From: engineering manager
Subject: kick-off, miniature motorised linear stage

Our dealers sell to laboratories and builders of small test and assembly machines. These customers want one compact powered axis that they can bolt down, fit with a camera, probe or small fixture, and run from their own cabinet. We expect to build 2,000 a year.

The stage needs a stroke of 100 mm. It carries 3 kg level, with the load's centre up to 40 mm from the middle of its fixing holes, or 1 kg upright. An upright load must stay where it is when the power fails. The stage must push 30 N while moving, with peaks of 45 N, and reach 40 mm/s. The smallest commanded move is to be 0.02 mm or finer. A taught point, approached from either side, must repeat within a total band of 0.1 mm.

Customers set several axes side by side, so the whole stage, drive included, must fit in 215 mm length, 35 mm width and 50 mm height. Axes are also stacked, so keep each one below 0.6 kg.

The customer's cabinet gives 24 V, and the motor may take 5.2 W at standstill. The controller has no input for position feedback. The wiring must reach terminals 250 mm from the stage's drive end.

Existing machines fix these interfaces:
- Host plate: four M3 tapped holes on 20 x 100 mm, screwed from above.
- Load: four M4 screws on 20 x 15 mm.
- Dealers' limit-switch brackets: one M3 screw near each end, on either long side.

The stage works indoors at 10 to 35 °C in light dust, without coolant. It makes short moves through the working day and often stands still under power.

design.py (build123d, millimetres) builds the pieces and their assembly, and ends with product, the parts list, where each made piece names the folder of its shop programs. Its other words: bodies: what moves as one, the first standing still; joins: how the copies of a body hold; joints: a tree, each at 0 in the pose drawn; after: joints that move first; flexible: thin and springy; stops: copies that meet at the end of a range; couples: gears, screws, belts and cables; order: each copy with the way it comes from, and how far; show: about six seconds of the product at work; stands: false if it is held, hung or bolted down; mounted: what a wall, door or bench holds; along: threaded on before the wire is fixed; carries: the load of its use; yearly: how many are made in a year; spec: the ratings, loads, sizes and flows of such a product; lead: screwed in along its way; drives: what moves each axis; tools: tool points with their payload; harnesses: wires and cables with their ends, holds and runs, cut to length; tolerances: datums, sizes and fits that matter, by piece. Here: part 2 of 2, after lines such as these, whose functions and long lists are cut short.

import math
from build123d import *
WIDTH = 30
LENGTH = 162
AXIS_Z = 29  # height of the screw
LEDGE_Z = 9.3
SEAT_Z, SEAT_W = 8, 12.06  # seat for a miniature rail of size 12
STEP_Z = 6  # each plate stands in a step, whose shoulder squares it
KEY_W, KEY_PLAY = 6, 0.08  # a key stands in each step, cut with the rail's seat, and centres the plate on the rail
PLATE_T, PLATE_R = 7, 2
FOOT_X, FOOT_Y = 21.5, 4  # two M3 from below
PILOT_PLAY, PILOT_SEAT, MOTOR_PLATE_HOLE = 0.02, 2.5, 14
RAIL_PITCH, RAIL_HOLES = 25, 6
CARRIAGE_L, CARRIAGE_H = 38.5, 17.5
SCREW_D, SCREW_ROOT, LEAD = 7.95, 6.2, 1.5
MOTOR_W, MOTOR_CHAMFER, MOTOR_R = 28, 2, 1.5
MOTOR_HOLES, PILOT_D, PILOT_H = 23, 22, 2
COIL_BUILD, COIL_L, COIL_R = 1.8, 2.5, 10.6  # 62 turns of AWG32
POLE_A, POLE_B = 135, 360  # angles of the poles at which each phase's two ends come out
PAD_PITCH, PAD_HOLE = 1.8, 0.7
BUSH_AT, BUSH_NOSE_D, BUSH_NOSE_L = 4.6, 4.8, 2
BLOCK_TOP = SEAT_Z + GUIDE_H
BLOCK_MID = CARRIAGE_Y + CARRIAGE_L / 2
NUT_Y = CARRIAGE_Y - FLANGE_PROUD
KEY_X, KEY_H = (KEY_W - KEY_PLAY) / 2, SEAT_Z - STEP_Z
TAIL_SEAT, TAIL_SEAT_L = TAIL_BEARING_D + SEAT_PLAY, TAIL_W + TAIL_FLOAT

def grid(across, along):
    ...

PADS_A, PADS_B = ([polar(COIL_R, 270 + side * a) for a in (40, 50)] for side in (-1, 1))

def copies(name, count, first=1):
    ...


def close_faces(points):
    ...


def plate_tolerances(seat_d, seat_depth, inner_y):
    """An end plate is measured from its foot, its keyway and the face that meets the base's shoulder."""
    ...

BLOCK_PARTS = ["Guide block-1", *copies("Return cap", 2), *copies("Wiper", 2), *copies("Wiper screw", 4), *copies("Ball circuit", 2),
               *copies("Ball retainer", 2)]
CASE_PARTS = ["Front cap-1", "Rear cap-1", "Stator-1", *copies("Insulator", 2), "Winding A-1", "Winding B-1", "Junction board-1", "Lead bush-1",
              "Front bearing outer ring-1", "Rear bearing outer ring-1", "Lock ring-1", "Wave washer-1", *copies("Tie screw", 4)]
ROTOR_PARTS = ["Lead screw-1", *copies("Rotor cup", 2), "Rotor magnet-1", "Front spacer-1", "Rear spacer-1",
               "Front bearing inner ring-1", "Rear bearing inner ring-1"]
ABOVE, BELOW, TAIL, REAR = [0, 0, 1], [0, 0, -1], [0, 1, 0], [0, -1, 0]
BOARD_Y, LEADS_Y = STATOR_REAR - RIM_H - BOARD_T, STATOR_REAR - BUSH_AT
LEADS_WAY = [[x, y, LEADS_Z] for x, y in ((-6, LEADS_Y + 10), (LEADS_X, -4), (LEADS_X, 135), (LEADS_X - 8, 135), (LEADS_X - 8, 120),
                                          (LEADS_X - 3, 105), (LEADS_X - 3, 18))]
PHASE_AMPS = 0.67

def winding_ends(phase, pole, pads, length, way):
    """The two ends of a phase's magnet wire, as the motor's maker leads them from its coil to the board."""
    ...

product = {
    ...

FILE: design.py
    # Supply: 24 V to a chopper driver in the user's cabinet, set to 0.67 A a phase in motion and 0.5 A at rest; the fuse and the stop button are there too.
    # Phase A: yellow and green leads, winding A. Phase B: red and blue leads, winding B. All wires come with the motor.
    # The stage has no brake, encoder, sensor or fan; its leads end bare, for the driver's screw terminals.
    "harnesses": [winding_ends("A", POLE_A, PADS_A, 20, (160, 200)), winding_ends("B", POLE_B, PADS_B[::-1], 13, (340,)), {
        "name": "Motor leads", "after": "Lead bush-1",
        "ends": {"board": {"on": "Junction board-1", "by": "lead", "at": [0, BOARD_Y, AXIS_Z - COIL_R], "out": BELOW, "row": [1, 0, 0], "pitch": PAD_PITCH},
                 "driver": {"by": "open", "at": LEADS_WAY[-1], "out": TAIL}},
        "holds": {"bush": {"by": "Lead bush-1", "at": [0, LEADS_Y, AXIS_Z - MOTOR_W / 2 - BUSH_NOSE_L / 2], "along": BELOW}},
        "runs": [["board", 3.5, "bush"],
                 {"via": ["bush", 300, [0, LEADS_Y, 6], *LEADS_WAY[:-1], "driver"], "dressed": True}],
        "wires": [[net, f"board.{pin}", f"driver.{pin}", f"AWG26 {colour}", PHASE_AMPS]
                  for pin, (net, colour) in enumerate((("A1", "yellow"), ("A2", "green"), ("B1", "red"), ("B2", "blue")), 1)],
    }],
    "tolerances": {
        "Base": {"datums": [[0, 0, SEAT_Z], [-SEAT_W / 2, 0, (SEAT_Z + LEDGE_Z) / 2], [FOOT_X / 2, PLATE_T - LENGTH / 2, STEP_Z + KEY_H / 2]],
                 "features": close_faces([*[[side * SEAT_W / 2, 0, (SEAT_Z + LEDGE_Z) / 2] for side in (-1, 1)],
                                          *[[x, y, STEP_Z + KEY_H / 2] for x, y in grid(2 * KEY_X, LENGTH - PLATE_T)],
                                          *[[x, y, STEP_Z] for x, y in grid(2 * KEY_W, LENGTH - PLATE_T)]])},
        "Motor plate": plate_tolerances(PILOT_D + PILOT_PLAY, PILOT_SEAT, PLATE_T),
        "Tail plate": plate_tolerances(TAIL_SEAT, TAIL_SEAT_L, 0),
    },
    # Keys and pilots give the lead screw its line, so each fastener is tightened at its own step; the thread's side play takes what is left.
    # Sideways the carriage also floats 0.05 on its block; it is screwed down last, when both plates hold the screw.
    "order": [
        {"put": ["Base-1"]},
        {"put": ["Rail-1"], "from": ABOVE, "travel": 20},
        {"put": copies("Rail screw", RAIL_HOLES), "from": ABOVE, "travel": 20},
        {"put": BLOCK_PARTS, "from": TAIL, "travel": 95},
        {"group": "drive", "steps": [
            {"put": CASE_PARTS + ROTOR_PARTS},
            {"put": ["Motor plate-1"], "from": TAIL, "travel": 170},
            {"put": copies("Motor screw", 4), "from": TAIL, "travel": 170},
            {"group": "carriage", "steps": [
                {"put": ["Carriage-1"]},
                {"put": ["Nut-1"], "from": REAR, "travel": 20},
                {"put": copies("Nut screw", 4), "from": REAR, "travel": 15},
            ]},
            {"put": ["@carriage"], "from": TAIL, "travel": 94, "lead": LEAD, "at": [0, NUT_Y, AXIS_Z]},  # on the greased screw
            {"put": ["Tail bearing outer ring-1", "Tail bearing inner ring-1"], "from": TAIL, "travel": 10},
        ]},
        {"put": ["@drive"], "from": ABOVE, "travel": 30},
        {"put": copies("Plate screw", 2), "from": BELOW, "travel": 15},
        {"put": ["Tail plate-1"], "from": TAIL, "travel": 15},
        {"put": copies("Plate screw", 2, 3), "from": BELOW, "travel": 15},
        {"put": copies("Carriage screw", 4), "from": ABOVE, "travel": 30},
        {"put": ["Label-1"], "from": ABOVE, "travel": 10},
    ],
    "show": [
        {"move": {"travel": -60}, "seconds": 1.8},
        {"move": {"travel": 40}, "seconds": 2.8},
        {"move": {"travel": 20}, "seconds": 0.8},
        {"move": {"travel": 0}, "seconds": 0.8},
    ],
    "stands": False,
    "mounted": ["Base-1"],
    "spec": {
        "grams": 400,
        "size": [WIDTH, None, None],
        "volts": 24, "watts": 5.2,  # the driver's supply, which it chops to a mean of 2.9 V on each cold winding at rest
        "mates": [["Carriage-1", "M4"]],
        "loads": [{"on": "Carriage-1", "newtons": 30, "way": TAIL, "at": [0, BLOCK_MID, BLOCK_TOP + CARRIAGE_H]}],
    },
}
